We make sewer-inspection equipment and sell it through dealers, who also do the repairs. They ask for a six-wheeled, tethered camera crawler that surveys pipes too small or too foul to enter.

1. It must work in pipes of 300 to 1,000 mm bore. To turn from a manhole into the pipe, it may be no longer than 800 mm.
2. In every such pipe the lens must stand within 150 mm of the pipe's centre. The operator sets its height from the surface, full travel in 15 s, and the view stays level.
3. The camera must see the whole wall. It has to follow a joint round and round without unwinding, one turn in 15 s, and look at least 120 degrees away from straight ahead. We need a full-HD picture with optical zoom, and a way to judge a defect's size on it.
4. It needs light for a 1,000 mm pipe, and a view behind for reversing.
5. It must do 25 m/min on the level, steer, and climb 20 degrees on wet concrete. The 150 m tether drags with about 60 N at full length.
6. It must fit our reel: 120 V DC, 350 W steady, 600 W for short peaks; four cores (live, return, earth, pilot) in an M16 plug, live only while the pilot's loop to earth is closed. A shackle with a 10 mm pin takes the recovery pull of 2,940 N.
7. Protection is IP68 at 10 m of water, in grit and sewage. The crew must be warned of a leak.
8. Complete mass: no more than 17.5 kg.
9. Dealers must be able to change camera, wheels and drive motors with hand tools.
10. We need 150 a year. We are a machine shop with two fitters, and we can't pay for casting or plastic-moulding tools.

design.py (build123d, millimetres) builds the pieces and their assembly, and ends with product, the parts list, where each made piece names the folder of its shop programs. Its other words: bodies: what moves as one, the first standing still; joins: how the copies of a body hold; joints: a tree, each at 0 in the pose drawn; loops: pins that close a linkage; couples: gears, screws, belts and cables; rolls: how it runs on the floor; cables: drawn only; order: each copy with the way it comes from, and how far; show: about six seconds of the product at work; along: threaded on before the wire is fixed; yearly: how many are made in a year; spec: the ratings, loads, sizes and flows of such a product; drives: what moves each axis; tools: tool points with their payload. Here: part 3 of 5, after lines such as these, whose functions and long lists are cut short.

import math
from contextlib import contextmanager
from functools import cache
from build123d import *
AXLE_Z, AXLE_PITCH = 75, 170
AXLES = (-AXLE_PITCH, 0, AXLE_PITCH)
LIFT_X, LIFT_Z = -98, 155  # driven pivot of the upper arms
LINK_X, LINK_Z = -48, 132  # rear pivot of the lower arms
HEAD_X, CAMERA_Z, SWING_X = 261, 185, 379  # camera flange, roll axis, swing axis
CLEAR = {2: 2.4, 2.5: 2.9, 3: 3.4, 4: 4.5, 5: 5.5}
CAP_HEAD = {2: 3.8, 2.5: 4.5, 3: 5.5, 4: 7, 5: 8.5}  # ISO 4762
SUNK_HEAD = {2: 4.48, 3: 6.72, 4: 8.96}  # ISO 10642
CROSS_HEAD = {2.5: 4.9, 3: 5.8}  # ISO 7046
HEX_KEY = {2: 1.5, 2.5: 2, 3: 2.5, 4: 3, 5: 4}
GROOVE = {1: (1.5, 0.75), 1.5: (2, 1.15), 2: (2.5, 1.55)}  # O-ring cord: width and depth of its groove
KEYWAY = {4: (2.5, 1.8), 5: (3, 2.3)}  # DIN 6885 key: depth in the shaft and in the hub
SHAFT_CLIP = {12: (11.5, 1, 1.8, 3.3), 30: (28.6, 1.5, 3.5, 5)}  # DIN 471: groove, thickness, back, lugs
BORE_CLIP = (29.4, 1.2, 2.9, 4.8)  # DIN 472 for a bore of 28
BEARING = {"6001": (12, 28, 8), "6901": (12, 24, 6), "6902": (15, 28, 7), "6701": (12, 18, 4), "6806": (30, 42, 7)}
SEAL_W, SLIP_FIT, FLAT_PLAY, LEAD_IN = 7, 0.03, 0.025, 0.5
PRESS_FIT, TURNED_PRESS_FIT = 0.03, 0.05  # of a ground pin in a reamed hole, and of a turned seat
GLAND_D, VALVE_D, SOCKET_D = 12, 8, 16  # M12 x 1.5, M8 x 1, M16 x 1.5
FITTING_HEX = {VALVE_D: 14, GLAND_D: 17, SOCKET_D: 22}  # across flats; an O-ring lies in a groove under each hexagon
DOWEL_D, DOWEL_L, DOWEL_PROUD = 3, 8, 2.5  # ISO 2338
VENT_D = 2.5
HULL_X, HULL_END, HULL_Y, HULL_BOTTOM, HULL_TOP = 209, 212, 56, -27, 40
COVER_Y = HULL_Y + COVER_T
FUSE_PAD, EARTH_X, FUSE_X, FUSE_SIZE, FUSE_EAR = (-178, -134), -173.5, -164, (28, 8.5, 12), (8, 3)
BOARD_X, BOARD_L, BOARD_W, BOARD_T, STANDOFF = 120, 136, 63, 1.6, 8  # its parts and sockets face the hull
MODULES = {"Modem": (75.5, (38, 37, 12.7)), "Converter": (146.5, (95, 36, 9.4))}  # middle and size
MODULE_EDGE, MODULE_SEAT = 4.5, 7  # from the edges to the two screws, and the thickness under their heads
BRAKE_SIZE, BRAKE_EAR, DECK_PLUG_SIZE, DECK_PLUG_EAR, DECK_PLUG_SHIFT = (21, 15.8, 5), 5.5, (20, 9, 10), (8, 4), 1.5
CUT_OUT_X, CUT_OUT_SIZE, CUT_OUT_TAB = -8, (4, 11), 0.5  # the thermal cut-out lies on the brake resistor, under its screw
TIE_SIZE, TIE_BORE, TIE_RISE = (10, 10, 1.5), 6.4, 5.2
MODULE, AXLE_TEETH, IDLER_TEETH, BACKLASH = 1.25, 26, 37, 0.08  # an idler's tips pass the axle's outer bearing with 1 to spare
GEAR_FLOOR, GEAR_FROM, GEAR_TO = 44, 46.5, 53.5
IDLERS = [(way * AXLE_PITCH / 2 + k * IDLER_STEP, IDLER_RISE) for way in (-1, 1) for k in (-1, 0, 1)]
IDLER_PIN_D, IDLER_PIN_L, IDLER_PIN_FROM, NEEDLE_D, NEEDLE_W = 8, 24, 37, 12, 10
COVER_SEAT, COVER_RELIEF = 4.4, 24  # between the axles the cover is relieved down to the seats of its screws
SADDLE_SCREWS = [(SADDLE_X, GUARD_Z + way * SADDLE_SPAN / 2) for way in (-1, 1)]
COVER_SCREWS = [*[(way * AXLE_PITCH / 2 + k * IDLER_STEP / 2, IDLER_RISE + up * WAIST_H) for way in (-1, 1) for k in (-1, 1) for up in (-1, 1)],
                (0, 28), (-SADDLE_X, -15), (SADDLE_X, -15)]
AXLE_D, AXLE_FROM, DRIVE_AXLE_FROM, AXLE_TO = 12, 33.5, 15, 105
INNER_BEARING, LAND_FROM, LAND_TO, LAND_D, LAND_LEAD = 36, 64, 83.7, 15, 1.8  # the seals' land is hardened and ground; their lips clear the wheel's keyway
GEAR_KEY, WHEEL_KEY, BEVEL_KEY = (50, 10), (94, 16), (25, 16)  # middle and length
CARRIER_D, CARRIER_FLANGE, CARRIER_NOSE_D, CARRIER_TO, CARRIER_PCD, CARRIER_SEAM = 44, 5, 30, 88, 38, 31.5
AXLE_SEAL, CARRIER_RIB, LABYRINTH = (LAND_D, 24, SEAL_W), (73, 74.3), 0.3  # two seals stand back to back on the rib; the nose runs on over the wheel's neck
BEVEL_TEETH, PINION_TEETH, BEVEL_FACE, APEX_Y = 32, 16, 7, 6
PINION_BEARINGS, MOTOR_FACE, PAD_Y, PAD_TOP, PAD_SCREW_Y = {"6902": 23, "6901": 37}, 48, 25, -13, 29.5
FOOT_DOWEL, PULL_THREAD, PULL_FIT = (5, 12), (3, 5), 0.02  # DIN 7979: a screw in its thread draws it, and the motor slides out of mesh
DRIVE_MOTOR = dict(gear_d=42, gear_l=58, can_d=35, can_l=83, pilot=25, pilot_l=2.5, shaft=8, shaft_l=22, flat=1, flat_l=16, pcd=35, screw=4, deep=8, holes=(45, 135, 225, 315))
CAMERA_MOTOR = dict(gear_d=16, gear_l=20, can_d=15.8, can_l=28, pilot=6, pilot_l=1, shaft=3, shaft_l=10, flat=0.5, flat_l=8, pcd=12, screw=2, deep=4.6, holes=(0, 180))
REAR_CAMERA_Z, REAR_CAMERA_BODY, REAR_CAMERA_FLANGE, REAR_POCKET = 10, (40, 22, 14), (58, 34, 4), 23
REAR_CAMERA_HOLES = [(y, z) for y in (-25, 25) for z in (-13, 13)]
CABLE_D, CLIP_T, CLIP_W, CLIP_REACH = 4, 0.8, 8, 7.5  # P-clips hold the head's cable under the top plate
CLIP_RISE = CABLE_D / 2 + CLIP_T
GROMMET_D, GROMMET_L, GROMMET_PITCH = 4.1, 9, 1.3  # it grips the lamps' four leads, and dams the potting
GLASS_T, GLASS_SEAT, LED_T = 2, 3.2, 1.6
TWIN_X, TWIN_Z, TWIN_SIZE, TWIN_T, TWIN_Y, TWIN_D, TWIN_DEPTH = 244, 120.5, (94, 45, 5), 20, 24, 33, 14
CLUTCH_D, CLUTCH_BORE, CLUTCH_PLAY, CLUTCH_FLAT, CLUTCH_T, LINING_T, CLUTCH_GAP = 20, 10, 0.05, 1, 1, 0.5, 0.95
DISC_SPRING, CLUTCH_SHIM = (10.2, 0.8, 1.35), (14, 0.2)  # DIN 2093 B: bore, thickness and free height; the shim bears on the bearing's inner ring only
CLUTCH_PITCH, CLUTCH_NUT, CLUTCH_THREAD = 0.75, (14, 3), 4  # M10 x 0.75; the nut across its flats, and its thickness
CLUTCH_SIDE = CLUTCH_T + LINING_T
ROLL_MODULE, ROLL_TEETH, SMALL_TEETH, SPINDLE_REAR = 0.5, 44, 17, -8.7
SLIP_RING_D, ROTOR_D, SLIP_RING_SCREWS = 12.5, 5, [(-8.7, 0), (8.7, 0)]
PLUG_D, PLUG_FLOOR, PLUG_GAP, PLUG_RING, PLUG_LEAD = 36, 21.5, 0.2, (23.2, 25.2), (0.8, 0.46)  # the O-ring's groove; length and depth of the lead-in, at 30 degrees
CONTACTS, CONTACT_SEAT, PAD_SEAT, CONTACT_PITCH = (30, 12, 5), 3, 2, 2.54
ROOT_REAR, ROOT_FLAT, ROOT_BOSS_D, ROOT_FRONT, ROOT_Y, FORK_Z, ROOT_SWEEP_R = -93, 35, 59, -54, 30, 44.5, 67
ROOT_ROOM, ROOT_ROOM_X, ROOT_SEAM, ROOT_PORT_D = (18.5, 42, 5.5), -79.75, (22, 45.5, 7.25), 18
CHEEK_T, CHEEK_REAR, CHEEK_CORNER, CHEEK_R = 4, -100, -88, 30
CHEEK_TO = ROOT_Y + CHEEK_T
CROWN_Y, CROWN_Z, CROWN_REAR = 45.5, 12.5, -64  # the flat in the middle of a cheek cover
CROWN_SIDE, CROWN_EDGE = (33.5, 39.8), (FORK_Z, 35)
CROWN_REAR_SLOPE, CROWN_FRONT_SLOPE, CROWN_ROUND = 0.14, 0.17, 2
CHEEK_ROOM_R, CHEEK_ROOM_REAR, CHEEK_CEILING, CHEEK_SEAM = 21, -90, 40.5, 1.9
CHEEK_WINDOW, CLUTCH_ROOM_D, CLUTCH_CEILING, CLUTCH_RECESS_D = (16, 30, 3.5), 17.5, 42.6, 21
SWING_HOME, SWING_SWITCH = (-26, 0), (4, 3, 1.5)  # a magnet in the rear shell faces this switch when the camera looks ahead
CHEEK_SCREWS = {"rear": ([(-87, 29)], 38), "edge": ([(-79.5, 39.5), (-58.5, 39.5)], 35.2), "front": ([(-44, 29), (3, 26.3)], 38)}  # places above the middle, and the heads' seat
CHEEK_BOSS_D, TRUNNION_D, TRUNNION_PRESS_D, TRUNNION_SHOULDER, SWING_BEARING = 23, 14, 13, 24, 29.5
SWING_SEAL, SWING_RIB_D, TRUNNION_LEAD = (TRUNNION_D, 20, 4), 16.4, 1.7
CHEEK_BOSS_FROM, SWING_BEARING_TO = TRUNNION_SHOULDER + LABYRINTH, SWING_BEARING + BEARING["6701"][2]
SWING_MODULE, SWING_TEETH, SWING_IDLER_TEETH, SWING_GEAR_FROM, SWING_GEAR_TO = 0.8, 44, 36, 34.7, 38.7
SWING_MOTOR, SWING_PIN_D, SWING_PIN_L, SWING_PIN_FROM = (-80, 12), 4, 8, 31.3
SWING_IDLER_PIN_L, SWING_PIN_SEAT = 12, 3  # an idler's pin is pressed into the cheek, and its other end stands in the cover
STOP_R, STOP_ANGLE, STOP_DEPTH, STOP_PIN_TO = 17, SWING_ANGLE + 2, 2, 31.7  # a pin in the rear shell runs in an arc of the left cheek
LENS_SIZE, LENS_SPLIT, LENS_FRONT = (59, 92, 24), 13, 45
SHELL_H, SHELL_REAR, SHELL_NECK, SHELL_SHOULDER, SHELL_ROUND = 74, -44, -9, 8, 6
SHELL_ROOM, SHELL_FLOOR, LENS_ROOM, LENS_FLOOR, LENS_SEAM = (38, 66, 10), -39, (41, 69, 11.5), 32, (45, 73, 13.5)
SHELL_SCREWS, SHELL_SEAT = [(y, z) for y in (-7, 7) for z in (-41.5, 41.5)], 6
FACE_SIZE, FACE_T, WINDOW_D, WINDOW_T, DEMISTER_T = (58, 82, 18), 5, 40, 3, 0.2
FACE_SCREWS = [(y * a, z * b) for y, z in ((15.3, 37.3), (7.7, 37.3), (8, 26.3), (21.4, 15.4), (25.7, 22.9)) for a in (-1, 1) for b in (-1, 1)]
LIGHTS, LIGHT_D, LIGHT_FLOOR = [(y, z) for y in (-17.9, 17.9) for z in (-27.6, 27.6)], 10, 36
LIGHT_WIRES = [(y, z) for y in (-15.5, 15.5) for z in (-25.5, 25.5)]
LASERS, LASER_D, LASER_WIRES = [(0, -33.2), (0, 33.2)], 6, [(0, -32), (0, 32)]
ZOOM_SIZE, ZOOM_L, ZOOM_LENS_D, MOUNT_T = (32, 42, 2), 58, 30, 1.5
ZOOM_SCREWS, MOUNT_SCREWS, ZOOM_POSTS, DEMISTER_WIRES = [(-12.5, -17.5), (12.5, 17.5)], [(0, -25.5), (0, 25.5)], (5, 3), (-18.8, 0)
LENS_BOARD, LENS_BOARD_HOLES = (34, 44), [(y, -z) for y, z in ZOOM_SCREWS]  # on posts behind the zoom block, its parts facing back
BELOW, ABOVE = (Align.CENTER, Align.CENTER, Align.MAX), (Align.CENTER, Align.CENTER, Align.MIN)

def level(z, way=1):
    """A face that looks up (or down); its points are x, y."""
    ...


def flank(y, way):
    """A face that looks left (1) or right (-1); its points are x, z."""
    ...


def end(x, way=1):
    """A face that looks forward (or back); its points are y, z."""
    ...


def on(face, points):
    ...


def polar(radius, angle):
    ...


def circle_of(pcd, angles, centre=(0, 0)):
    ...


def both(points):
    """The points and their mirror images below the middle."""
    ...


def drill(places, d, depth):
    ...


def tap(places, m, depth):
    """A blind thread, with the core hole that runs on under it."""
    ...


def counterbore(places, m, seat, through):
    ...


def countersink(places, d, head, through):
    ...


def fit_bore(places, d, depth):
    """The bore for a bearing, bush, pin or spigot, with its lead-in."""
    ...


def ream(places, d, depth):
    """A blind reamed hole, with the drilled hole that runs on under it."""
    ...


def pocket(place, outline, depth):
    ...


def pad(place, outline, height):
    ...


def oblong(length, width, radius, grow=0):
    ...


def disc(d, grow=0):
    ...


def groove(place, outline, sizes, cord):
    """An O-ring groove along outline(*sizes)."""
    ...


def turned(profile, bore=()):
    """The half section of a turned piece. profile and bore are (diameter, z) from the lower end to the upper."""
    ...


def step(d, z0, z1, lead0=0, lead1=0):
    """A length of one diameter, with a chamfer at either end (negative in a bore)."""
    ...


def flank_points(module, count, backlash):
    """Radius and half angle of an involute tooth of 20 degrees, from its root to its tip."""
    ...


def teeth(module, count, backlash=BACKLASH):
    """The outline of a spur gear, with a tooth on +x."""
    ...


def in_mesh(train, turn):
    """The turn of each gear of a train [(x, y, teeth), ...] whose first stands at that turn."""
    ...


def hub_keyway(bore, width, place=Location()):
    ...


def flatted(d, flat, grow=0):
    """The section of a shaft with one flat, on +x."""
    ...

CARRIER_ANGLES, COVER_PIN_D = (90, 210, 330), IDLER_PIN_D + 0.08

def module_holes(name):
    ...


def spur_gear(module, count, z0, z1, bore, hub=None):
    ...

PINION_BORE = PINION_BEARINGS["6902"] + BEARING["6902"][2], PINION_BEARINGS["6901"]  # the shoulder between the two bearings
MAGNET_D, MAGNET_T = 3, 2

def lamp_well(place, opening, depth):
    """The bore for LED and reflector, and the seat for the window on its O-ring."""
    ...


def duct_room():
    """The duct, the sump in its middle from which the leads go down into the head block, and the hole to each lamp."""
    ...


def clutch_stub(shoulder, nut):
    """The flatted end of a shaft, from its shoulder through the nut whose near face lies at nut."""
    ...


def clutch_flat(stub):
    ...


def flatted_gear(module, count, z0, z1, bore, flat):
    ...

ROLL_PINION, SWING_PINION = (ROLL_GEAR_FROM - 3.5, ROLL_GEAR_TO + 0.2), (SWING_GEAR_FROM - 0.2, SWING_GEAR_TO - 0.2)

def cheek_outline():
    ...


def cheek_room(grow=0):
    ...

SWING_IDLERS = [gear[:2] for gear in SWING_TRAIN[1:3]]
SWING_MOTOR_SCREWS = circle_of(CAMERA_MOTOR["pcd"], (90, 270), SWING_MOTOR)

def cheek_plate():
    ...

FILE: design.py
def make_drive_cheek():
    outside = level(CHEEK_TO)
    with BuildPart() as cheek:
        add(cheek_plate())
        ream(on(outside, SWING_IDLERS), SWING_PIN_D - PRESS_FIT, CHEEK_TO - SWING_PIN_FROM)  # blind: the other face is wet
        drill([outside(SWING_MOTOR[0], -SWING_MOTOR[1])], VENT_D, CHEEK_T)
        drill([outside(*SWING_MOTOR)], CAMERA_MOTOR["pilot"] + 0.1, CHEEK_T)
        countersink(on(outside, SWING_MOTOR_SCREWS), CLEAR[2], SUNK_HEAD[2], CHEEK_T)
    return cheek.part


def make_cable_cheek():
    with BuildPart() as cheek:
        add(cheek_plate())
        pocket(level(CHEEK_TO)(ROOT_ROOM_X, 0), oblong(*CHEEK_WINDOW), CHEEK_T)
        drill([level(CHEEK_TO)(*SWING_HOME)], 5.5, SWING_SWITCH[2])
        with BuildSketch(Plane.XY.offset(ROOT_Y)):
            SlotArc(Edge.make_circle(STOP_R, start_angle=180 - STOP_ANGLE, end_angle=180 + STOP_ANGLE), SWING_PIN_D + 0.4)
        extrude(amount=STOP_DEPTH, mode=Mode.SUBTRACT)
    return cheek.part


def crown_section(across):
    """The cheek cover's crown, seen across the fork or along it."""
    rear, front = CHEEK_REAR - 1, CHEEK_R + 1
    half = [(CROWN_Z, CROWN_Y), CROWN_SIDE, CROWN_EDGE, (FORK_Z + 1, CROWN_EDGE[1] - 0.5), (FORK_Z + 1, CHEEK_TO)]
    if across:
        return [(-y, z) for y, z in half[::-1]] + half
    return [(rear, CHEEK_TO), (rear, CROWN_Y - (CROWN_REAR - rear) * CROWN_REAR_SLOPE), (CROWN_REAR, CROWN_Y), (0, CROWN_Y),
            (front, CROWN_Y - front * CROWN_FRONT_SLOPE), (front, CHEEK_TO)]


def make_cheek_cover():
    with BuildPart() as cover:
        pad(level(CHEEK_TO)(), cheek_outline(), CROWN_Y - CHEEK_TO)
        for plane, across in ((Plane.YZ, True), (Plane.XZ, False)):
            with BuildSketch(plane):
                Polygon(*crown_section(across)[::-1], align=None)
            extrude(amount=110, both=True, mode=Mode.INTERSECT)
        fillet([edge for edge in cover.edges() if edge.geom_type == GeomType.ELLIPSE and edge.center().X > 0], CROWN_ROUND)
        pocket(level(CHEEK_CEILING)(), cheek_room(), CHEEK_CEILING - CHEEK_TO)
        drill([level(CHEEK_TO, -1)()], CLUTCH_ROOM_D, CLUTCH_CEILING - CHEEK_TO)
        ream(on(level(CHEEK_CEILING, -1), SWING_IDLERS), SWING_PIN_D + SLIP_FIT, SWING_PIN_SEAT)
        for points, seat in CHEEK_SCREWS.values():
            counterbore(on(level(CROWN_Y), both(points)), 3, CROWN_Y - seat, CROWN_Y - CHEEK_TO)
    return cover.part


SWING_WHEEL_FROM, SWING_WHEEL_W = SWING_BEARING_TO + CLUTCH_SHIM[1] + CLUTCH_GAP, 3  # the inner plate and lining lie in a recess of the wheel
SWING_WHEEL_TO = SWING_WHEEL_FROM + SWING_WHEEL_W
SWING_NUT = SWING_WHEEL_TO + CLUTCH_SIDE
SWING_WHEEL_BORE = [*step(CLUTCH_RECESS_D, SWING_WHEEL_FROM, SWING_WHEEL_FROM + CLUTCH_SIDE), *step(CLUTCH_BORE + CLUTCH_PLAY, SWING_WHEEL_FROM + CLUTCH_SIDE, SWING_WHEEL_TO, 0, -0.3)]
TRUNNION_STUB, TRUNNION_FROM, TRUNNION_END = clutch_stub(SWING_BEARING_TO, SWING_NUT), SHELL_ROOM[0] / 2, SWING_BEARING_TO + 2
CABLE_BUSH = (5, 7, 8, 11)  # bore, outside, length and flange
CABLE_TRUNNION_BORE = step(CABLE_BUSH[1], TRUNNION_FROM, TRUNNION_END, -1.2, -0.3)


def trunnion_profile(outer_end, stock=0):
    """stock: what is left on the diameters of seal land and bearing seat, for grinding. The land begins with a taper of 30 degrees."""
    return [*step(TRUNNION_PRESS_D + TURNED_PRESS_FIT, TRUNNION_FROM, TRUNNION_SHOULDER, 0.4), *step(TRUNNION_D + stock, TRUNNION_SHOULDER, SWING_BEARING - TRUNNION_LEAD),
            *step(BEARING["6701"][0] + stock, SWING_BEARING, SWING_BEARING_TO), *outer_end]


def make_drive_trunnion():
    with BuildPart() as trunnion:
        revolve(turned(trunnion_profile(TRUNNION_STUB)), Axis.Z)
        clutch_flat(TRUNNION_STUB)
    return trunnion.part


def cable_trunnion_profile(stock=0):
    groove_d, thick = SHAFT_CLIP[12][:2]
    clip_to = SWING_BEARING_TO + thick + 0.1
    return trunnion_profile([*step(groove_d, SWING_BEARING_TO, clip_to), *step(BEARING["6701"][0] + stock, clip_to, TRUNNION_END, 0, 0.2)], stock)


def make_cable_trunnion():
    with BuildPart() as trunnion:
        revolve(turned(cable_trunnion_profile(), CABLE_TRUNNION_BORE), Axis.Z)
    return trunnion.part


SWING_IDLER_HUB = (8, CHEEK_TO + 0.2, CHEEK_CEILING - 0.2)


def make_swing_gear():
    with BuildPart() as gear:
        pad(level(SWING_WHEEL_FROM)(), teeth(SWING_MODULE, SWING_TEETH, BACKLASH * SWING_MODULE), SWING_WHEEL_W)
        revolve(turned(SWING_WHEEL_BORE), Axis.Z, mode=Mode.SUBTRACT)
    return gear.part


def make_swing_idler():
    return spur_gear(SWING_MODULE, SWING_IDLER_TEETH, SWING_GEAR_FROM, SWING_GEAR_TO, SWING_PIN_D + 0.1, SWING_IDLER_HUB)


def make_swing_pinion():
    return flatted_gear(SWING_MODULE, SMALL_TEETH, *SWING_PINION, CAMERA_MOTOR["shaft"], CAMERA_MOTOR["flat"])


# ================================================================ lens housing; z runs forward from the swing axis, x is the crawler's y
def shell_height(z):
    """The rear shell's height: it swells from its neck to the lens housing along an S."""
    t = min(max((z - SHELL_NECK) / (SHELL_SHOULDER - SHELL_NECK), 0), 1)
    return SHELL_H + (LENS_SIZE[1] - SHELL_H) * t * t * (3 - 2 * t)


def make_rear_shell():
    section = lambda z: level(z)() * oblong(LENS_SIZE[0], shell_height(z), LENS_SIZE[2])
    with BuildPart() as shell:
        extrude(section(SHELL_REAR), SHELL_NECK - SHELL_REAR)
        fillet(shell.faces().sort_by(Axis.Z)[0].edges(), SHELL_ROUND)
        loft([section(SHELL_NECK + (SHELL_SHOULDER - SHELL_NECK) * k / 3).face() for k in range(4)])
        extrude(section(SHELL_SHOULDER), LENS_SPLIT - SHELL_SHOULDER)
        pad(level(LENS_SPLIT)(), oblong(*LENS_ROOM, -0.05), 2)  # the lip that centres the lens housing
        pocket(level(LENS_SPLIT + 2)(), oblong(*SHELL_ROOM), LENS_SPLIT + 2 - SHELL_FLOOR)
        counterbore(on(level(SHELL_NECK, -1), SHELL_SCREWS), 2.5, SHELL_SEAT - SHELL_NECK, LENS_SPLIT - SHELL_NECK)
        for side in (1, -1):
            face = end(side * LENS_SIZE[0] / 2, side)()
            drill([face], CHEEK_BOSS_D + 2 * LABYRINTH, LENS_SIZE[0] / 2 - TRUNNION_SHOULDER)
            drill([face], TRUNNION_PRESS_D, (LENS_SIZE[0] - SHELL_ROOM[0]) / 2)
        ream([end(LENS_SIZE[0] / 2)(0, -STOP_R)], SWING_PIN_D - PRESS_FIT, LENS_SIZE[0] / 2 - STOP_PIN_TO + SWING_PIN_L)
        drill([end(LENS_SIZE[0] / 2)(0, SWING_HOME[0])], MAGNET_D + 0.1, MAGNET_T)
    return shell.part


WINDOW_SEAT = WINDOW_T + GLASS_SEAT - GLASS_T


def make_lens_housing():
    front, floor = level(LENS_FRONT), level(LENS_FLOOR, -1)
    with BuildPart() as housing:
        pad(level(LENS_SPLIT)(), oblong(*LENS_SIZE), LENS_FRONT - LENS_SPLIT)
        chamfer(housing.faces().sort_by(Axis.Z)[-1].edges(), 0.5)
        pocket(level(LENS_FLOOR)(), oblong(*LENS_ROOM), LENS_FLOOR - LENS_SPLIT)
        groove(level(LENS_SPLIT, -1)(), oblong, LENS_SEAM, 1)
        tap(on(level(LENS_SPLIT, -1), SHELL_SCREWS), 2.5, 5.8)
        drill([front()], WINDOW_D + 4, WINDOW_SEAT)
        drill([front()], ZOOM_LENS_D + 4, LENS_FRONT - LENS_FLOOR)
        for place in on(front, LIGHTS):
            lamp_well(place, LIGHT_D, LENS_FRONT - LIGHT_FLOOR)
        drill(on(front, LASERS), LASER_D + 0.1, LENS_FRONT - LIGHT_FLOOR)
        drill(on(floor, LIGHT_WIRES + LASER_WIRES), 2.4, LIGHT_FLOOR - LENS_FLOOR)
        drill([front(*DEMISTER_WIRES)], 2, LENS_FRONT - LENS_FLOOR)
        tap(on(front, FACE_SCREWS), 2.5, 5.8)
        tap(on(floor, MOUNT_SCREWS), 2.5, 5.2)
        drill(on(floor, ZOOM_SCREWS), 4.5, 2.5)  # room for the heads of the zoom block's screws
    return housing.part


def make_face_plate():
    front = level(FACE_T)
    with BuildPart() as plate:
        with BuildSketch():
            RectangleRounded(*FACE_SIZE)
            with Locations(*both([(0, FACE_SIZE[1] / 2 + 59.3)])):
                Circle(60, mode=Mode.SUBTRACT)  # top and bottom edge are slightly hollow
        extrude(amount=FACE_T)
        chamfer(plate.faces().sort_by(Axis.Z)[-1].edges(), 0.7)
        countersink([front()], WINDOW_D, WINDOW_D + 6, FACE_T)
        drill(on(front, LIGHTS), LIGHT_D + 1.5, FACE_T)
        drill(on(front, LASERS), 3.2, FACE_T)
        countersink(on(front, FACE_SCREWS), CLEAR[2.5], CROSS_HEAD[2.5], FACE_T)
    return plate.part


def make_zoom_mount():
    with BuildPart() as mount:
        with BuildSketch() as flat:
            Rectangle(ZOOM_SIZE[0] + 4, ZOOM_SIZE[1] + 2)
            Rectangle(10, 2 * MOUNT_SCREWS[1][1] + 8)
            fillet(flat.vertices(), 2)
        extrude(amount=MOUNT_T)
        drill([level(MOUNT_T)()], ZOOM_LENS_D + 0.4, MOUNT_T)
        drill(on(level(MOUNT_T), ZOOM_SCREWS), CLEAR[2], MOUNT_T)
        drill(on(level(MOUNT_T), MOUNT_SCREWS), CLEAR[2.5], MOUNT_T)
    return mount.part


def make_lens_board():
    with BuildPart() as board:
        pad(Location(), oblong(*LENS_BOARD, 3), BOARD_T)
        drill(on(level(BOARD_T), LENS_BOARD_HOLES), 2.2, BOARD_T)
    return board.part


# ================================================================ bought parts; screws and fittings point to -z
def socket(z, across, depth):
    with BuildSketch() as hexagon:
        RegularPolygon(across / 2, 6, major_radius=False)
    pocket(level(z)(), hexagon.sketch, depth)


def cross_recess(z, m):
    with BuildSketch(Plane.XZ, Plane.YZ) as blades:
        Polygon((-0.5 * m, z), (-0.15 * m, z - 0.5 * m), (0.15 * m, z - 0.5 * m), (0.5 * m, z), align=None)
    for blade in blades.sketch.faces():
        extrude(blade, 0.11 * m, both=True, mode=Mode.SUBTRACT)


@cache
def make_cap_screw(m, length):
    with BuildPart() as screw:
        revolve(turned([*step(m, -length, 0, 0.12 * m), *step(CAP_HEAD[m], 0, m, 0, 0.09 * m)]), Axis.Z)
        socket(m, HEX_KEY[m], 0.55 * m)
    return screw.part


def sunk_profile(m, length, head):
    return [*step(m, -length, (m - head) / 2, 0.1 * m), (head, 0)]


@cache
def make_sunk_screw(m, length):
    with BuildPart() as screw:
        revolve(turned(sunk_profile(m, length, SUNK_HEAD[m])), Axis.Z)
        socket(0, 0.64 * m, 0.44 * m)
    return screw.part


@cache
def make_cross_screw(m, length):
    with BuildPart() as screw:
        revolve(turned(sunk_profile(m, length, CROSS_HEAD[m])), Axis.Z)
        cross_recess(0, m)
    return screw.part


@cache
def make_pan_screw(m, length):
    head, height = {2.5: (5, 2.1), 3: (5.6, 2.4)}[m]
    with BuildPart() as screw:
        revolve(turned([*step(m, -length, 0, 0.12 * m), *step(head, 0, height, 0, 0.5 * height)]), Axis.Z)
        cross_recess(height, m)
    return screw.part


def make_set_screw(m, length):
    with BuildPart() as screw:
        revolve(turned(step(m, -length, 0, 0.12 * m)), Axis.Z)
        socket(0, m / 2, m / 2)
    return screw.part


def make_cone_screw(m, length):
    with BuildPart() as screw:
        revolve(turned(step(m, -length, 0, 0.45 * m)), Axis.Z)
        socket(0, m / 2, m / 2)
    return screw.part


def make_disc_spring():
    """Unloaded, with its outer edge on z = 0."""
    bore, thick, height = DISC_SPRING
    with BuildPart() as spring:
        with BuildSketch(Plane.XZ) as section:
            Polygon((CLUTCH_D / 2, 0), (CLUTCH_D / 2, thick), (bore / 2, height), (bore / 2, height - thick), align=None)
            fillet(section.vertices(), 0.12 * thick)
        revolve(axis=Axis.Z)
    return spring.part


def make_round(d, length, bore=0, lead=0):
    """A pin, magnet, window or washer that stands on z = 0."""
    with BuildPart() as piece:
        revolve(turned(step(d, 0, length, lead, lead), step(bore, 0, length) if bore else ()), Axis.Z)
    return piece.part


def make_pull_dowel():
    with BuildPart() as dowel:
        add(make_round(*FOOT_DOWEL, lead=0.4))
        tap([level(FOOT_DOWEL[1])()], *PULL_THREAD)
    return dowel.part


def make_key(width, length):
    with BuildPart() as key:
        with BuildSketch():
            SlotOverall(length, width)
        extrude(amount=width)
        chamfer(key.faces().sort_by(Axis.Z)[0].edges() + key.faces().sort_by(Axis.Z)[-1].edges(), 0.05 * width + 0.05 * (width > 4))
    return key.part


def make_nut():
    """ISO 10511 M2.5."""
    with BuildPart() as nut:
        hexagon_nut(5, 0, 2)
        revolve(turned(step(4.7, 2, 2.75, 0, 0.35)), Axis.Z)
        drill([level(2.75)()], 2.5, 2.75)
    return nut.part


def make_clutch_nut():
    with BuildPart() as nut:
        hexagon_nut(CLUTCH_NUT[0], 0, CLUTCH_NUT[1])
        drill([level(CLUTCH_NUT[1])()], CLUTCH_BORE, CLUTCH_NUT[1])
    return nut.part


def make_inner_ring(size):
    bore, outside, width = BEARING[size]
    return make_round(bore + 0.32 * (outside - bore), width, bore)


def make_outer_ring(size):
    """With its balls and both seals."""
    bore, outside, width = BEARING[size]
    lip, rim = bore + 0.32 * (outside - bore) + 0.6, outside - 0.25 * (outside - bore)
    with BuildPart() as ring:
        revolve(turned(step(outside, 0, width, 0.3, 0.3), [*step(rim, 0, 0.2), *step(lip, 0.2, width - 0.2), *step(rim, width - 0.2, width)]), Axis.Z)
    return ring.part


def make_needle_cup():
    with BuildPart() as cup:
        Cylinder(NEEDLE_D / 2, NEEDLE_W)
        fillet(cup.edges().filter_by(GeomType.CIRCLE), 0.4)
        Cylinder(NEEDLE_D / 2 - 0.5, NEEDLE_W - 1, mode=Mode.SUBTRACT)
        Cylinder(IDLER_PIN_D / 2 + 0.3, NEEDLE_W, mode=Mode.SUBTRACT)
    return Pos(0, 0, NEEDLE_W / 2) * cup.part


def make_needles():
    with BuildPart() as needles:
        Cylinder(5.125, NEEDLE_W - 1.2)
        Cylinder(4.45, NEEDLE_W, mode=Mode.SUBTRACT)
        with PolarLocations(4.75, 15):
            Cylinder(0.74, 7.8)
    return Pos(0, 0, NEEDLE_W / 2) * needles.part


def make_shaft_seal(bore, outside, width):
    """Two sprung lips back to back, with grease between: one keeps the fill air in, the other the water out."""
    half = [(1, 0.1), (0.95, 0), (0.83, 0), (0.8, 0.43), (0.32, 0.43), (0.35, 0.36), (0.43, 0.32), (0.43, 0.2), (0.35, 0.14), (0.2, 0.14), (0, 0.32), (0.17, 0.45)]  # as shares of its section
    room = (outside - bore) / 2
    with BuildPart() as seal:
        with BuildSketch(Plane.XZ):
            with BuildLine():
                Polyline(*[(bore / 2 + r * room, z * width) for r, z in half], *[(bore / 2 + r * room, (1 - z) * width) for r, z in half[::-1]], close=True)
            make_face()
        revolve(axis=Axis.Z)
    return seal.part


def make_pressure_seal(bore, outside, width):
    """One short sprung lip on a stiff back, which lies on z = 0; the pressure comes from +z."""
    room = (outside - bore) / 2
    section = [(room, 0), (room, width - 0.7), (room - 0.35, width), (room - 1.2, width), (room - 1.4, 2.2), (1.9, 2.2), (2.1, width - 3.4), (2.6, width - 3.1), (2.6, width - 2),
               (2.1, width - 1.5), (1.2, width - 1.5), (0, width - 2.5), (0.6, 1.5), (0.3, 0)]
    with BuildPart() as seal:
        with BuildSketch(Plane.XZ):
            Polygon(*[(bore / 2 + r, z) for r, z in section], align=None)
        revolve(axis=Axis.Z)
    return seal.part


def make_o_ring(bore, cord):
    with BuildPart() as ring:
        Torus((bore + cord) / 2, cord / 2)
    return ring.part


def make_laid_ring(outline, sizes, cord):
    """An O-ring as it lies in a groove that is not round."""
    path = outline(*sizes).face().outer_wire()
    with BuildPart() as ring:
        with BuildSketch(Plane(path @ 0, z_dir=path % 0)):
            Circle(cord / 2)
        sweep(path=path)
    return ring.part


def make_shaft_circlip(size):
    groove_d, thick, back, lug = SHAFT_CLIP[size]
    inner = groove_d / 2
    with BuildPart() as clip:
        with BuildSketch():
            with Locations((0, 0.2 * back)):
                Circle(inner + 0.8 * back)
            Rectangle(3 * lug, inner + lug, align=(Align.CENTER, Align.MAX))
            Circle(inner + lug, mode=Mode.INTERSECT)
            Circle(inner, mode=Mode.SUBTRACT)
            Rectangle(lug, 2 * inner + lug, align=(Align.CENTER, Align.MAX), mode=Mode.SUBTRACT)
            with Locations(*[(way * lug, -math.sqrt((inner + lug / 2) ** 2 - lug**2)) for way in (-1, 1)]):
                Circle(lug / 4, mode=Mode.SUBTRACT)
        extrude(amount=thick)
    return clip.part


def make_bore_circlip():
    groove_d, thick, back, lug = BORE_CLIP
    outer = groove_d / 2
    with BuildPart() as clip:
        with BuildSketch():
            Circle(outer)
            with Locations((0, -0.2 * back)):
                Circle(outer - 0.8 * back, mode=Mode.SUBTRACT)
            with Locations((0, -outer)):
                Rectangle(2.8 * lug, lug + 0.5, align=(Align.CENTER, Align.MIN))
                Rectangle(1.1 * lug, 3 * lug, mode=Mode.SUBTRACT)
            Circle(outer, mode=Mode.INTERSECT)
            with Locations(*[(way * lug, 0.8 * lug - outer) for way in (-1, 1)]):
                Circle(1, mode=Mode.SUBTRACT)
        extrude(amount=thick)
    return clip.part


def make_bush(bore, outside, length, flange_d):
    """The back of its flange lies on z = 0. The flange is sold as 1 h13, which leaves the arms their side play."""
    flange = 0.93
    with BuildPart() as bush:
        revolve(turned([*step(outside, 1 - length, 0, 0.3), *step(flange_d, 0, flange)], step(bore + 0.05, 1 - length, flange)), Axis.Z)
    return bush.part


def motor_threads(motor):
    return [(*point, motor["deep"]) for point in circle_of(motor["pcd"], motor["holes"])]


def make_gearmotor(motor):
    """Planetary head, motor and encoder; the head's face lies on z = 0."""
    back, tail = -motor["gear_l"], -motor["gear_l"] - motor["can_l"]
    encoder = tail + 0.17 * motor["can_l"]
    with BuildPart() as body:
        revolve(turned([*step(0.9 * motor["can_d"], tail, encoder, 0.6), *step(motor["can_d"], encoder, back, 0.4), *step(motor["gear_d"], back, 0, 0.4, 0.4),
                        *step(motor["pilot"], 0, motor["pilot_l"], 0, 0.2)]), Axis.Z)
        drill([level(motor["pilot_l"])()], motor["shaft"] + 0.1, motor["shaft"] * 1.5 + motor["pilot_l"])
        for x, y, depth in motor_threads(motor):
            drill([level(0)(x, y)], motor["screw"], depth)
    return body.part


def make_motor_shaft(motor):
    with BuildPart() as shaft:
        revolve(turned(step(motor["shaft"], -1.5 * motor["shaft"], motor["shaft_l"], 0, 0.3)), Axis.Z)
        with Locations((motor["shaft"] / 2 - motor["flat"], 0, motor["shaft_l"] - motor["flat_l"])):
            Box(2, motor["shaft"], motor["shaft_l"], align=(Align.MIN, Align.CENTER, Align.MIN), mode=Mode.SUBTRACT)
    return shaft.part


BEVEL_HUB, BEVEL_SET = (22, INNER_BEARING - 1.1 - APEX_Y), BEVEL_KEY[0] - APEX_Y
PINION_HUB, PINION_CLIP = (17, PINION_BEARINGS["6902"]), PINION_BEARINGS["6901"] + BEARING["6901"][2]


def bevel_gear(count, mate, hub, turn):
    """A straight bevel gear whose pitch cone has its apex at the origin and opens along +z."""
    cone = math.atan2(count, mate)
    pitch, out = Vector(MODULE * count / 2, 0, MODULE * mate / 2), Vector(math.cos(cone), 0, -math.sin(cone))
    toe, virtual = 1 - BEVEL_FACE / pitch.length, count / math.cos(cone)
    side = flank_points(MODULE, virtual, 3 * BACKLASH)[-3:]
    rise, fall = ([pitch + out * (u - MODULE * virtual / 2) + Vector(0, v, 0) for u, v in (polar(r, way * a) for r, a in side)] for way in (-1, 1))
    feet = [point - out * MODULE for point in (rise[0], fall[0])]
    section = lambda f: Wire([Edge.make_three_point_arc(*[p * f for p in rise]), Edge.make_three_point_arc(*[p * f for p in fall]),
                              *[Edge.make_line(a * f, b * f) for a, b in ((rise[2], fall[2]), (rise[0], feet[0]), (fall[0], feet[1]), feet)]])
    root, heel = pitch - out * 1.25 * MODULE, pitch * 1.01 - out * 3.2 * MODULE
    front = root * (toe - 0.01)
    with BuildPart() as gear:
        with BuildSketch(Plane.XZ):
            Polygon((0, front.Z), (front.X, front.Z), (root.X * 1.01, root.Z * 1.01), (heel.X, heel.Z), (hub[0] / 2, heel.Z + 0.5), (hub[0] / 2, hub[1]), (0, hub[1]), align=None)
        revolve(axis=Axis.Z)
        with PolarLocations(0, count, turn):
            add(Solid.make_loft([section(toe), section(1)], ruled=True))
    return gear.part


def make_bevel_wheel():
    with BuildPart() as wheel:
        add(bevel_gear(BEVEL_TEETH, PINION_TEETH, BEVEL_HUB, 0))
        drill([level(BEVEL_HUB[1])()], AXLE_D, BEVEL_HUB[1])
        hub_keyway(AXLE_D, 4)
        drill([end(BEVEL_HUB[0] / 2)(0, BEVEL_SET)], 3, BEVEL_HUB[0] / 2)
    return wheel.part


def make_bevel_pinion():
    """Its long hub stands in both bearings, and floats on the gearhead's flatted shaft."""
    groove_d, thick = SHAFT_CLIP[12][:2]
    shaft, clip_to, tail = DRIVE_MOTOR["shaft"], PINION_CLIP + thick + 0.1, PINION_CLIP + thick + 1.1
    with BuildPart() as pinion:
        add(bevel_gear(PINION_TEETH, BEVEL_TEETH, PINION_HUB, 180 / PINION_TEETH))
        revolve(turned([*step(BEARING["6902"][0], PINION_HUB[1], PINION_BORE[1], 0, 0.3), *step(BEARING["6901"][0], PINION_BORE[1], PINION_CLIP),
                        *step(groove_d, PINION_CLIP, clip_to), *step(BEARING["6901"][0], clip_to, tail, 0, 0.3)]), Axis.Z)
        pocket(level(tail)(), flatted(shaft, DRIVE_MOTOR["flat"], 2 * FLAT_PLAY), tail)
        fit_bore([level(tail)()], shaft + 0.2, tail - MOTOR_FACE + DRIVE_MOTOR["shaft_l"] - DRIVE_MOTOR["flat_l"] + 0.5)
    return pinion.part


def hexagon_nut(across, z0, z1):
    with BuildSketch() as hexagon:
        RegularPolygon(across / 2, 6, major_radius=False)
    pad(level(z0)(), hexagon.sketch, z1 - z0)


GLAND_H, GLAND_THREAD, VALVE_THREAD, FITTING_T = 19, 8, 8, 4.6
SOCKET_THREAD, SOCKET_NOSE, SOCKET_TAIL, HEAD_PLUG_TO, INSERT_FACE, CONTACT_PCD = 15, 13, 19, 38, 4, 5.5
TETHER_PINS = {"return": (45, 6.5), "live": (135, 6.5), "earth": (225, 8), "pilot": (315, 5)}  # angle and length


def fitting_hexagon(d):
    """The hexagon of a gland, valve or socket, with the groove for its O-ring."""
    hexagon_nut(FITTING_HEX[d], 0, FITTING_T)
    groove(level(0, -1)(), disc, (d + GROOVE[1.5][0],), 1.5)


def make_gland():
    with BuildPart() as gland:
        revolve(turned([*step(GLAND_D, -GLAND_THREAD, 0, 0.7), *step(13.4, 0, GLAND_H, 0, 2.5)]), Axis.Z)
        fitting_hexagon(GLAND_D)
        hexagon_nut(14, FITTING_T + 1, 12.2)
        drill([level(GLAND_H)()], 9, GLAND_H - FITTING_T)
        drill([level(GLAND_H)()], 7.3, GLAND_H + GLAND_THREAD)
    return gland.part


def make_fill_valve():
    with BuildPart() as valve:
        revolve(turned([*step(VALVE_D, -VALVE_THREAD, 0, 0.5), *step(7.7, 0, 7), *step(9.5, 7, 16, 0, 1)]), Axis.Z)
        fitting_hexagon(VALVE_D)
    return valve.part


def make_relief_valve():
    """It blows off through the cross holes in its cap; water outside presses it shut."""
    with BuildPart() as valve:
        revolve(turned([*step(VALVE_D, -VALVE_THREAD, 0, 0.5), *step(7.7, 0, 6), *step(9.5, 6, 13, 0, 1)]), Axis.Z)
        fitting_hexagon(VALVE_D)
        drill([end(5)(0, 9), flank(5, 1)(0, 9)], 2, 10)
    return valve.part


def make_socket_shell():
    """M16 x 1.5 goes into the wall, and M16 x 1 takes the plug's nut."""
    with BuildPart() as shell:
        revolve(turned(step(SOCKET_D, -SOCKET_THREAD, SOCKET_NOSE, 0.7, 0.5)), Axis.Z)
        fitting_hexagon(SOCKET_D)
        drill([level(SOCKET_NOSE)()], 12, SOCKET_NOSE + SOCKET_THREAD)
    return shell.part


def make_socket_insert(pins):
    face = SOCKET_NOSE - 0.5
    with BuildPart() as insert:
        revolve(turned([*step(6.5, -SOCKET_TAIL, -SOCKET_THREAD), *step(12, -SOCKET_THREAD, INSERT_FACE), *step(8.4, INSERT_FACE, face)]), Axis.Z)
        drill(on(level(face), circle_of(CONTACT_PCD, range(180 // pins, 360, 360 // pins))), 1.1, 9)
        pocket(level(face)(4.2, 0), oblong(1.6, 1.4, 0.2), face - INSERT_FACE)  # the plug's key goes in here
    return insert.part


def tether_pin(core):
    return circle_of(CONTACT_PCD, [TETHER_PINS[core][0]])[0]


def make_pin_insert():
    """The crawler has the pins, so that the tether's live contacts are shrouded sockets. Earth makes first and breaks last; the pilot makes last and breaks first."""
    with BuildPart() as insert:
        revolve(turned([*step(8.4, -SOCKET_TAIL, -SOCKET_THREAD), *step(12, -SOCKET_THREAD, INSERT_FACE)]), Axis.Z)
        for core, (_, length) in TETHER_PINS.items():
            with Locations(level(INSERT_FACE)(*tether_pin(core))):
                add(make_round(1.5, length, lead=0.3).moved(Pos(0, 0, -0.3)))
        pad(level(INSERT_FACE)(5.2, 0), oblong(1.4, 1.4, 0.2), SOCKET_NOSE - 0.5 - INSERT_FACE)  # the key, which enters the plug before any pin
    return insert.part


def make_head_plug():
    """It is moulded onto the head's cable."""
    with BuildPart() as plug:
        revolve(turned([*step(20, FITTING_T + 0.9, 18, 0.5, 0.5), *step(14, 18, 30), (8, HEAD_PLUG_TO)]), Axis.Z)
        drill([level(0, -1)()], SOCKET_D, SOCKET_NOSE)
    return plug.part


def make_deck_plug():
    """Plug and socket as mated; the plug pulls off away from the deck. The screw hole in the socket's ear lies on the z axis."""
    (length, width, height), (ear, thick) = DECK_PLUG_SIZE, DECK_PLUG_EAR
    with BuildPart() as plug:
        pad(level(0)((ear + length) / 2, -DECK_PLUG_SHIFT), oblong(length, width, 1), height)
        pad(level(0)(1, 0), oblong(ear + 2, width - 3, 1), thick)
        drill([level(thick)()], CLEAR[3], thick)
    return plug.part


def make_brake_resistor():
    """TO-247; its screw hole lies on the z axis."""
    with BuildPart() as resistor:
        pad(level(0)(BRAKE_EAR - BRAKE_SIZE[0] / 2, 0), oblong(*BRAKE_SIZE[:2], 0.5), BRAKE_SIZE[2])
        drill([level(BRAKE_SIZE[2])()], 3.6, BRAKE_SIZE[2])
    return resistor.part

def make_cut_out():
    """A thermal fuse in a clip; the screw hole in the clip's tab lies on the z axis."""
    d, length = CUT_OUT_SIZE
    with BuildPart() as fuse:
        pad(level(0)(CUT_OUT_X / 2, 0), oblong(5.6 - CUT_OUT_X, 7, 1), CUT_OUT_TAB)
        with Locations(flank(0, 1)(CUT_OUT_X, d / 2 + CUT_OUT_TAB / 2)):
            Cylinder(d / 2, length)
        drill([level(CUT_OUT_TAB)()], CLEAR[3], CUT_OUT_TAB)
    return fuse.part


def make_cable_tie():
    """A tie in its mount, whose base lies on z = 0; the leads run along x."""
    with BuildPart() as tie:
        pad(Location(), oblong(*TIE_SIZE[:2], 1), TIE_SIZE[2])
        with Locations(end(0)(0, TIE_RISE)):
            Cylinder(TIE_BORE / 2 + 0.9, 2.5)
            Cylinder(TIE_BORE / 2, 2.5, mode=Mode.SUBTRACT)
    return tie.part


def make_cable_clip():
    """A P-clip, closed. Its screw hole lies on the z axis; the cable runs along x."""
    with BuildPart() as clip:
        with BuildSketch(Plane.YZ):
            with Locations((CLIP_REACH, CLIP_RISE)):
                Circle(CLIP_RISE)
            with Locations((CLIP_REACH, 0)):
                Rectangle(CLIP_REACH + 3.5, 2 * CLIP_T, align=(Align.MAX, Align.MIN))
            with Locations((CLIP_REACH, CLIP_RISE)):
                Circle(CABLE_D / 2, mode=Mode.SUBTRACT)
        extrude(amount=CLIP_W / 2, both=True)
        drill([level(2 * CLIP_T)()], CLEAR[2.5], 2 * CLIP_T)
    return clip.part


def make_camera_plug():
    """Twelve spring pins, as they stand when the camera is on."""
    with BuildPart() as plug:
        pad(Location(), oblong(*CONTACTS), CONTACT_SEAT - 0.5)
        with GridLocations(CONTACT_PITCH, CONTACT_PITCH, 6, 2):
            Cylinder(0.5, CONTACT_SEAT + PLUG_GAP, align=ABOVE)
    return plug.part


def make_block(length, width, height, corner=0.3):
    """A small plug, switch or contact plate that lies on z = 0."""
    with BuildPart() as block:
        pad(Location(), oblong(length, width, corner), height)
    return block.part


def make_fuse_holder():
    """The screw hole in its ear lies on the z axis."""
    with BuildPart() as holder:
        pad(level(0)((FUSE_EAR[0] + FUSE_SIZE[0]) / 2, 0), oblong(*FUSE_SIZE[:2], 1), FUSE_SIZE[2])
        pad(level(0)(1, 0), oblong(FUSE_EAR[0] + 2, FUSE_SIZE[1] - 2, 1), FUSE_EAR[1])
        drill([level(FUSE_EAR[1])()], CLEAR[3], FUSE_EAR[1])
    return holder.part


TAG_W, TAG_T, TAG_BARREL, TAG_CRIMP, TAG_END = 8, 1.6, 4.2, 7, 14


def make_earth_tag():
    throat, mouth = Plane.YZ.offset(TAG_END - TAG_CRIMP), end(TAG_END)(0, TAG_BARREL / 2)
    with BuildPart() as tag:
        with BuildSketch():
            Circle(TAG_W / 2)
            with Locations((TAG_W / 4, 0)):
                Rectangle(TAG_W / 2 + 0.2, TAG_W)
            Circle(4.3 / 2, mode=Mode.SUBTRACT)
        extrude(amount=TAG_T)
        for plane, width, height, corner in ((Plane.YZ.offset(TAG_W / 2), TAG_W, TAG_T, 0.2 * TAG_T), (throat, TAG_BARREL, TAG_BARREL, TAG_BARREL / 2 - 0.02)):
            with BuildSketch(plane):
                with Locations((0, height / 2)):
                    RectangleRounded(width, height, corner)
        loft()
        pad(end(TAG_END - TAG_CRIMP)(0, TAG_BARREL / 2), disc(TAG_BARREL), TAG_CRIMP)
        drill([mouth], 2.6, TAG_CRIMP)
        drill([level(1.5 * TAG_BARREL)(TAG_END - TAG_CRIMP + 1.3, 0)], 1.6, TAG_BARREL)  # shows that the wire is home
    return tag.part


def make_potting():
    """Poured with the crescent face down, it fills the duct to the brim; the bonded LED boards and the grommet shut its other ways out."""
    with BuildPart() as potting:
        add(duct_room())
    return potting.part


def make_lamp_grommet():
    """As it sits, squeezed in its hole and round its four leads."""
    with BuildPart() as grommet:
        revolve(turned(step(GROMMET_D, 0, GROMMET_L, 0.3, 0.3)), Axis.Z)
        with GridLocations(GROMMET_PITCH, GROMMET_PITCH, 2, 2):
            Cylinder(0.5, GROMMET_L, align=ABOVE, mode=Mode.SUBTRACT)
    return grommet.part


def make_standoff():
    with BuildPart() as standoff:
        revolve(turned([*step(3, -6, -0.75, 0.3), *step(2.35, -0.75, 0), *step(6.49, 0, STANDOFF, 0.44, 0.44)]), Axis.Z)
        with BuildSketch():
            RegularPolygon(2.75, 6, major_radius=False, rotation=30)
        extrude(amount=STANDOFF, both=True, mode=Mode.INTERSECT)
        drill([level(STANDOFF)()], 3, 6)
    return standoff.part


def make_module(name):
    """Converter or modem; its base plate lies on z = 0."""
    length, width, height = MODULES[name][1]
    with BuildPart() as module:
        pad(Location(), oblong(length, width, 2), height)
        counterbore(on(level(height), [(x, -y) for x, y in module_holes(name)]), 3, height - MODULE_SEAT, height)
    return module.part


REAR_SEAM, REAR_WINDOW = (44, 26, 7), (36, 16, 7)


def make_rear_camera():
    """Its flange lies on z = 0 and its lens looks along +z."""
    face = level(REAR_CAMERA_FLANGE[2])
    with BuildPart() as camera:
        pad(Location(), oblong(*REAR_CAMERA_FLANGE[:2], 4), REAR_CAMERA_FLANGE[2])
        pad(level(0, -1)(), oblong(*REAR_CAMERA_BODY[:2], 5.3), REAR_CAMERA_BODY[2])
        groove(level(0, -1)(), oblong, REAR_SEAM, 1)
        drill(on(face, REAR_CAMERA_HOLES), CLEAR[3], REAR_CAMERA_FLANGE[2])
        pocket(face(), oblong(*REAR_WINDOW), GLASS_T)
        drill([face()], 11, 6)
        drill(on(face, [(-12, 0), (12, 0)]), 7, 4)
    return camera.part


def make_rear_window():
    with BuildPart() as window:
        pad(Location(), oblong(*REAR_WINDOW, -0.05), GLASS_T)
    return window.part


def emitters(d):
    """Where the LEDs of a lamp stand: the nose lamp has three behind each window."""
    return circle_of(0.51 * d, (90, 210, 330)) if d == TWIN_D else [(0, 0)]


def make_led_board(d):
    with BuildPart() as board:
        revolve(turned(step(d - 0.4, 0, LED_T)), Axis.Z)
        with Locations(*on(level(LED_T), emitters(d))):
            Cone(1.7, 0.9, 1.6, align=ABOVE)
    return board.part


def make_reflector(d, depth):
    top, mouth = depth - GLASS_T - 0.1, (0.43 * d if d == TWIN_D else d - 1.6)
    with BuildPart() as cup:
        with BuildSketch(Plane.XZ):
            with BuildLine():
                Polyline((2.1, LED_T), (0, LED_T), (0, top), (mouth / 2, top))
                ThreePointArc((2.1, LED_T), (0.8 + 0.31 * mouth, (LED_T + top) / 2), (mouth / 2, top))
            make_face()
        revolve(axis=Axis.Z)
    with BuildPart() as reflector:
        revolve(turned(step(d - 0.4, LED_T, top)), Axis.Z)
        with Locations(*emitters(d)):
            add(cup.part, mode=Mode.SUBTRACT)
    return reflector.part


ZOOM_NOSE, ZOOM_GLASS, ZOOM_BACK = 9.5, (19, 4), level(-ZOOM_L - ZOOM_POSTS[1], -1)
ZOOM_THREADS = on(level(0), ZOOM_SCREWS) + on(ZOOM_BACK, ZOOM_SCREWS)


def make_zoom_block():
    """Its mounting face lies on z = 0."""
    with BuildPart() as block:
        pad(level(0, -1)(), oblong(*ZOOM_SIZE), ZOOM_L)
        revolve(turned(step(ZOOM_LENS_D, 0, ZOOM_NOSE, 0, 0.5)), Axis.Z)
        for d, depth in ((26.5, 1.2), (23, 2.6), (ZOOM_GLASS[0], ZOOM_NOSE - ZOOM_GLASS[1])):
            drill([level(ZOOM_NOSE)()], d, depth)
        with Locations(*on(level(-ZOOM_L, -1), ZOOM_SCREWS)):
            Cylinder(ZOOM_POSTS[0] / 2, ZOOM_POSTS[1], align=ABOVE)
        drill(ZOOM_THREADS, 2, 4.6)
    return block.part


def make_zoom_lens():
    with BuildPart() as lens:
        with BuildSketch(Plane.XZ):
            with BuildLine():
                Polyline((0, 4.5), (0, 0), (ZOOM_GLASS[0] / 2, 0), (ZOOM_GLASS[0] / 2, 2))
                RadiusArc((0, 4.5), (ZOOM_GLASS[0] / 2, 2), 20)
            make_face()
        revolve(axis=Axis.Z)
    return lens.part


RING_FLANGE = 1.5


def make_slip_ring():
    """Its flange lies under z = 0."""
    with BuildPart() as stator:
        revolve(turned(step(SLIP_RING_D, -18, 2.5, 0.5, 0.3)), Axis.Z)
        pad(level(0, -1)(), oblong(22, SLIP_RING_D - 0.1, 5), RING_FLANGE)
        drill(on(level(0), SLIP_RING_SCREWS), CLEAR[2], RING_FLANGE)
        drill([level(2.5)()], ROTOR_D + 0.1, 10)
    return stator.part


def make_slip_ring_rotor():
    with BuildPart() as rotor:
        revolve(turned(step(ROTOR_D, -7.5, 13, 0, 0.3)), Axis.Z)
    return rotor.part


# ================================================================ where each copy stands, and how it gets there
PLACES, BODIES, JOINS, JOINTS, COUPLES, STEPS = {}, {"hull": []}, [], [], [], [[]]
OUT, IN, SIDEWAYS = (0, 0, 1), (0, 0, -1), (1, 0, 0)  # the way a piece comes from, in its own axes
SIDES = {"right": -1, "left": 1}
FORWARD, RIGHTWARD, FLIP = end(0)(), flank(0, -1)(), Rot(180, 0, 0)
HULL, LIFT, LINK = Pos(0, 0, AXLE_Z), Pos(LIFT_X, 0, LIFT_Z), Pos(LINK_X, 0, LINK_Z)
HEAD, FORK = Pos(HEAD_X, 0, CAMERA_Z), Pos(SWING_X, 0, CAMERA_Z)
FLANKS = {name: Location(Plane((0, 0, AXLE_Z), (-side, 0, 0), (0, side, 0))) for name, side in SIDES.items()}


def xyz(at, *point):
    return [round(v, 3) + 0 for v in (at * Pos(*point or (0, 0, 0))).position]


def heading(at, way=OUT):
    return [round(v, 4) + 0 for v in (at * Pos(*way)).position - at.position]


def within(frame, face, points):
    return [frame * place for place in on(face, points)]


def copy_of(name, at, body):
    PLACES.setdefault(name, []).append(at)
    BODIES.setdefault(body, []).append(copy := f"{name}-{len(PLACES[name])}")
    return copy


def put(name, places, body="hull", way=OUT, travel=60, join=None, unit=(), path=None):
    """Sets copies of a piece in place and notes the step. unit: the other parts of a bought unit, as name, place in it and body."""
    steps, copies = {}, []
    for at in places if isinstance(places, list) else [places]:
        copies.append(copy_of(name, at, body))
        steps.setdefault(tuple(heading(at, way)), []).extend([copies[-1], *[copy_of(part, at * shift, its_body) for part, shift, its_body in unit]])
        if join:
            JOINS.append([copies[-1], *join])
    for direction, names in steps.items():
        STEPS[-1].append({"put": names, "path": path} if path else {"put": names, "from": list(direction), "travel": travel})
    return copies[-1]


@contextmanager
def group(name, *moves):
    """What is put inside is built aside, and then goes in along these moves (from its place outward)."""
    STEPS.append([])
    yield
    STEPS[-2].extend([{"group": name, "steps": STEPS[-1]}, {"put": ["@" + name], "path": [list(move) for move in moves]}])
    STEPS.pop()


def hinge(name, on_body, body, at, axis, **more):
    JOINTS.append({"name": name, "type": "hinge", "on": on_body, "moves": body, "at": xyz(at), "axis": list(axis), **more})


def couple(follower, driver, ratio, *copies):
    COUPLES.append({"follows": follower, "drive": driver, "ratio": ratio, "between": list(copies)})


def bearing(size, at, housing, shaft, way=OUT, travel=60):
    return put(f"Bearing {size} outer ring", at, housing, way, travel, unit=[(f"Bearing {size} inner ring", Location(), shaft)])


def key(width, place, shaft_d, at, body, path=None):
    put(f"Key {width}x{place[1]}", at * end(shaft_d / 2 - KEYWAY[width][0])(0, place[0]) * Rot(0, 0, 90), body, travel=40, path=path)


def seal(name, face, cord, body="hull", way=OUT):
    """An O-ring on the floor of its groove in that face."""
    put(name, face * Pos(0, 0, cord / 2 - GROOVE[cord][1]), body, way, 70)


def gearmotor(name, at, body, shaft_body, turn=0, travel=100):
    return put(name, at, body, IN, travel, unit=[(name + " shaft", Rot(0, 0, turn), shaft_body)])


def sealed(face, d, body="hull"):
    """Lays an O-ring on that face, and gives the place of the fitting whose hexagon screws down on it."""
    seal(f"Sealing ring {d}", face * FLIP, 1.5, body, IN)
    return face


def wall_socket(name, insert, face):
    shell = put(name, sealed(face, SOCKET_D), unit=[(insert, Location(), "hull")])
    JOINS.append([f"{insert}-1", shell, "glue"])  # potted by the socket's maker


def dowels(places, host, body="hull"):
    put("Dowel", [at * Pos(0, 0, DOWEL_PROUD - DOWEL_L) for at in places], body, join=(host, "press"))


def lamps(places, d, depth, housing, body):
    """LED module, O-ring and window in each of these wells."""
    put(f"LED board {d}", [at * Pos(0, 0, -depth) for at in places], body, join=(housing, "glue"), unit=[(f"Reflector {d}", Location(), body)])
    put(f"Window ring {d}", [at * Pos(0, 0, -(GLASS_SEAT + GLASS_T) / 2) for at in places], body)
    put(f"Window {d}", [at * Pos(0, 0, -GLASS_T) for at in places], body)


WHEEL_TURNS = {("right", -1): 0, ("right", 1): 0, ("left", -1): 3, ("left", 1): -2}  # in teeth


def wheel_name(side, x):
    return f"{side} wheels" if x == 0 else f"{side} {'front' if x * SIDES[side] < 0 else 'rear'} wheel"


def gear_train(way):
    """From the middle axle to an outer one: place and teeth of each gear, and its turn."""
    train = [(0, 0, AXLE_TEETH), *[(*at, IDLER_TEETH) for at in sorted(IDLERS, key=lambda at: abs(at[0])) if at[0] * way > 0], (way * AXLE_PITCH, 0, AXLE_TEETH)]
    return list(zip(train, in_mesh(train, 90)))


def axle_frame(side, x):
    way = (x > 0) - (x < 0)
    return FLANKS[side] * Pos(x, 0) * Rot(0, 0, gear_train(way)[-1][1] + WHEEL_TURNS[side, way] * 360 / AXLE_TEETH if way else 90)


def build_flank(side):
    frame, outward, gears = FLANKS[side], SIDES[side], {}
    for x in AXLES:
        at, body = axle_frame(side, x), wheel_name(side, x)
        hinge(body, "hull", body, at * Pos(0, 0, GEAR_FROM), (0, 1, 0))
        with group(f"{body} axle", (0, outward * 70, 0)):
            put("Axle" if x else "Drive axle", at, body)
            bearing("6001", at * Pos(0, 0, HULL_Y), "hull", body, IN)
            key(4, GEAR_KEY, AXLE_D, at, body)
            gears[x] = put("Axle gear", at, body, IN)
            bearing("6001", at * Pos(0, 0, INNER_BEARING), "hull", body, IN)
            put("Circlip 12", at * Pos(0, 0, INNER_BEARING - SHAFT_CLIP[12][1]), body, IN)
    put("Idler pin", within(frame, level(IDLER_PIN_FROM), IDLERS), travel=80, join=("Hull-1", "press"))
    for way in (-1, 1):
        driver, driving, count = wheel_name(side, 0), gears[0], AXLE_TEETH
        for (x, y, own), turn in gear_train(way)[1:-1]:
            at, body = frame * Pos(x, y) * Rot(0, 0, turn), f"idler {len(PLACES.get('Idler', ())) + 1}"
            hinge(body, "hull", body, at * Pos(0, 0, GEAR_FROM), (0, 1, 0))
            with group(body, (0, outward * 70, 0)):
                idler = put("Idler", at, body)
                put("Needle cup", at * Pos(0, 0, (GEAR_FROM + GEAR_TO - NEEDLE_W) / 2), body, join=(idler, "press"), unit=[("Needles", Location(), body)])
            couple(body, driver, -count / own, idler, driving)
            driver, driving, count = body, idler, own
        couple(wheel_name(side, way * AXLE_PITCH), driver, -count / AXLE_TEETH, gears[way * AXLE_PITCH], driving)
    seal("Gear room ring", frame * Pos(0, 0, HULL_Y), 1.5)
    put("Side cover", frame * Pos(0, 0, HULL_Y))
    put("Cover screw", within(frame, level(COVER_Y - COVER_SEAT), COVER_SCREWS + [(x * outward, z) for x, z in SADDLE_SCREWS]))
    for x in AXLES:
        at = frame * Pos(x, 0)
        seal("Carrier ring", at * Pos(0, 0, COVER_Y), 1.5)
        with group(f"{wheel_name(side, x)} seal", (0, outward * 50, 0)):
            carrier = put("Seal carrier", at)
            put("Axle seal", [at * level(z, way)() for z, way in zip(CARRIER_RIB, (-1, 1))], join=(carrier, "press"))
        put("Carrier screw", within(at, level(COVER_Y + CARRIER_FLANGE), circle_of(CARRIER_PCD, CARRIER_ANGLES)))


NOSE, TWIN = end(HULL_END)(0, AXLE_Z), end(TWIN_X)(0, TWIN_Z)
TAIL = Location(Plane((-HULL_END, 0, AXLE_Z), (0, -1, 0), (-1, 0, 0)))
EARTH_TAG = HULL * Pos(EARTH_X, PAD_SCREW_Y, PAD_TOP) * Rot(0, 0, 180)
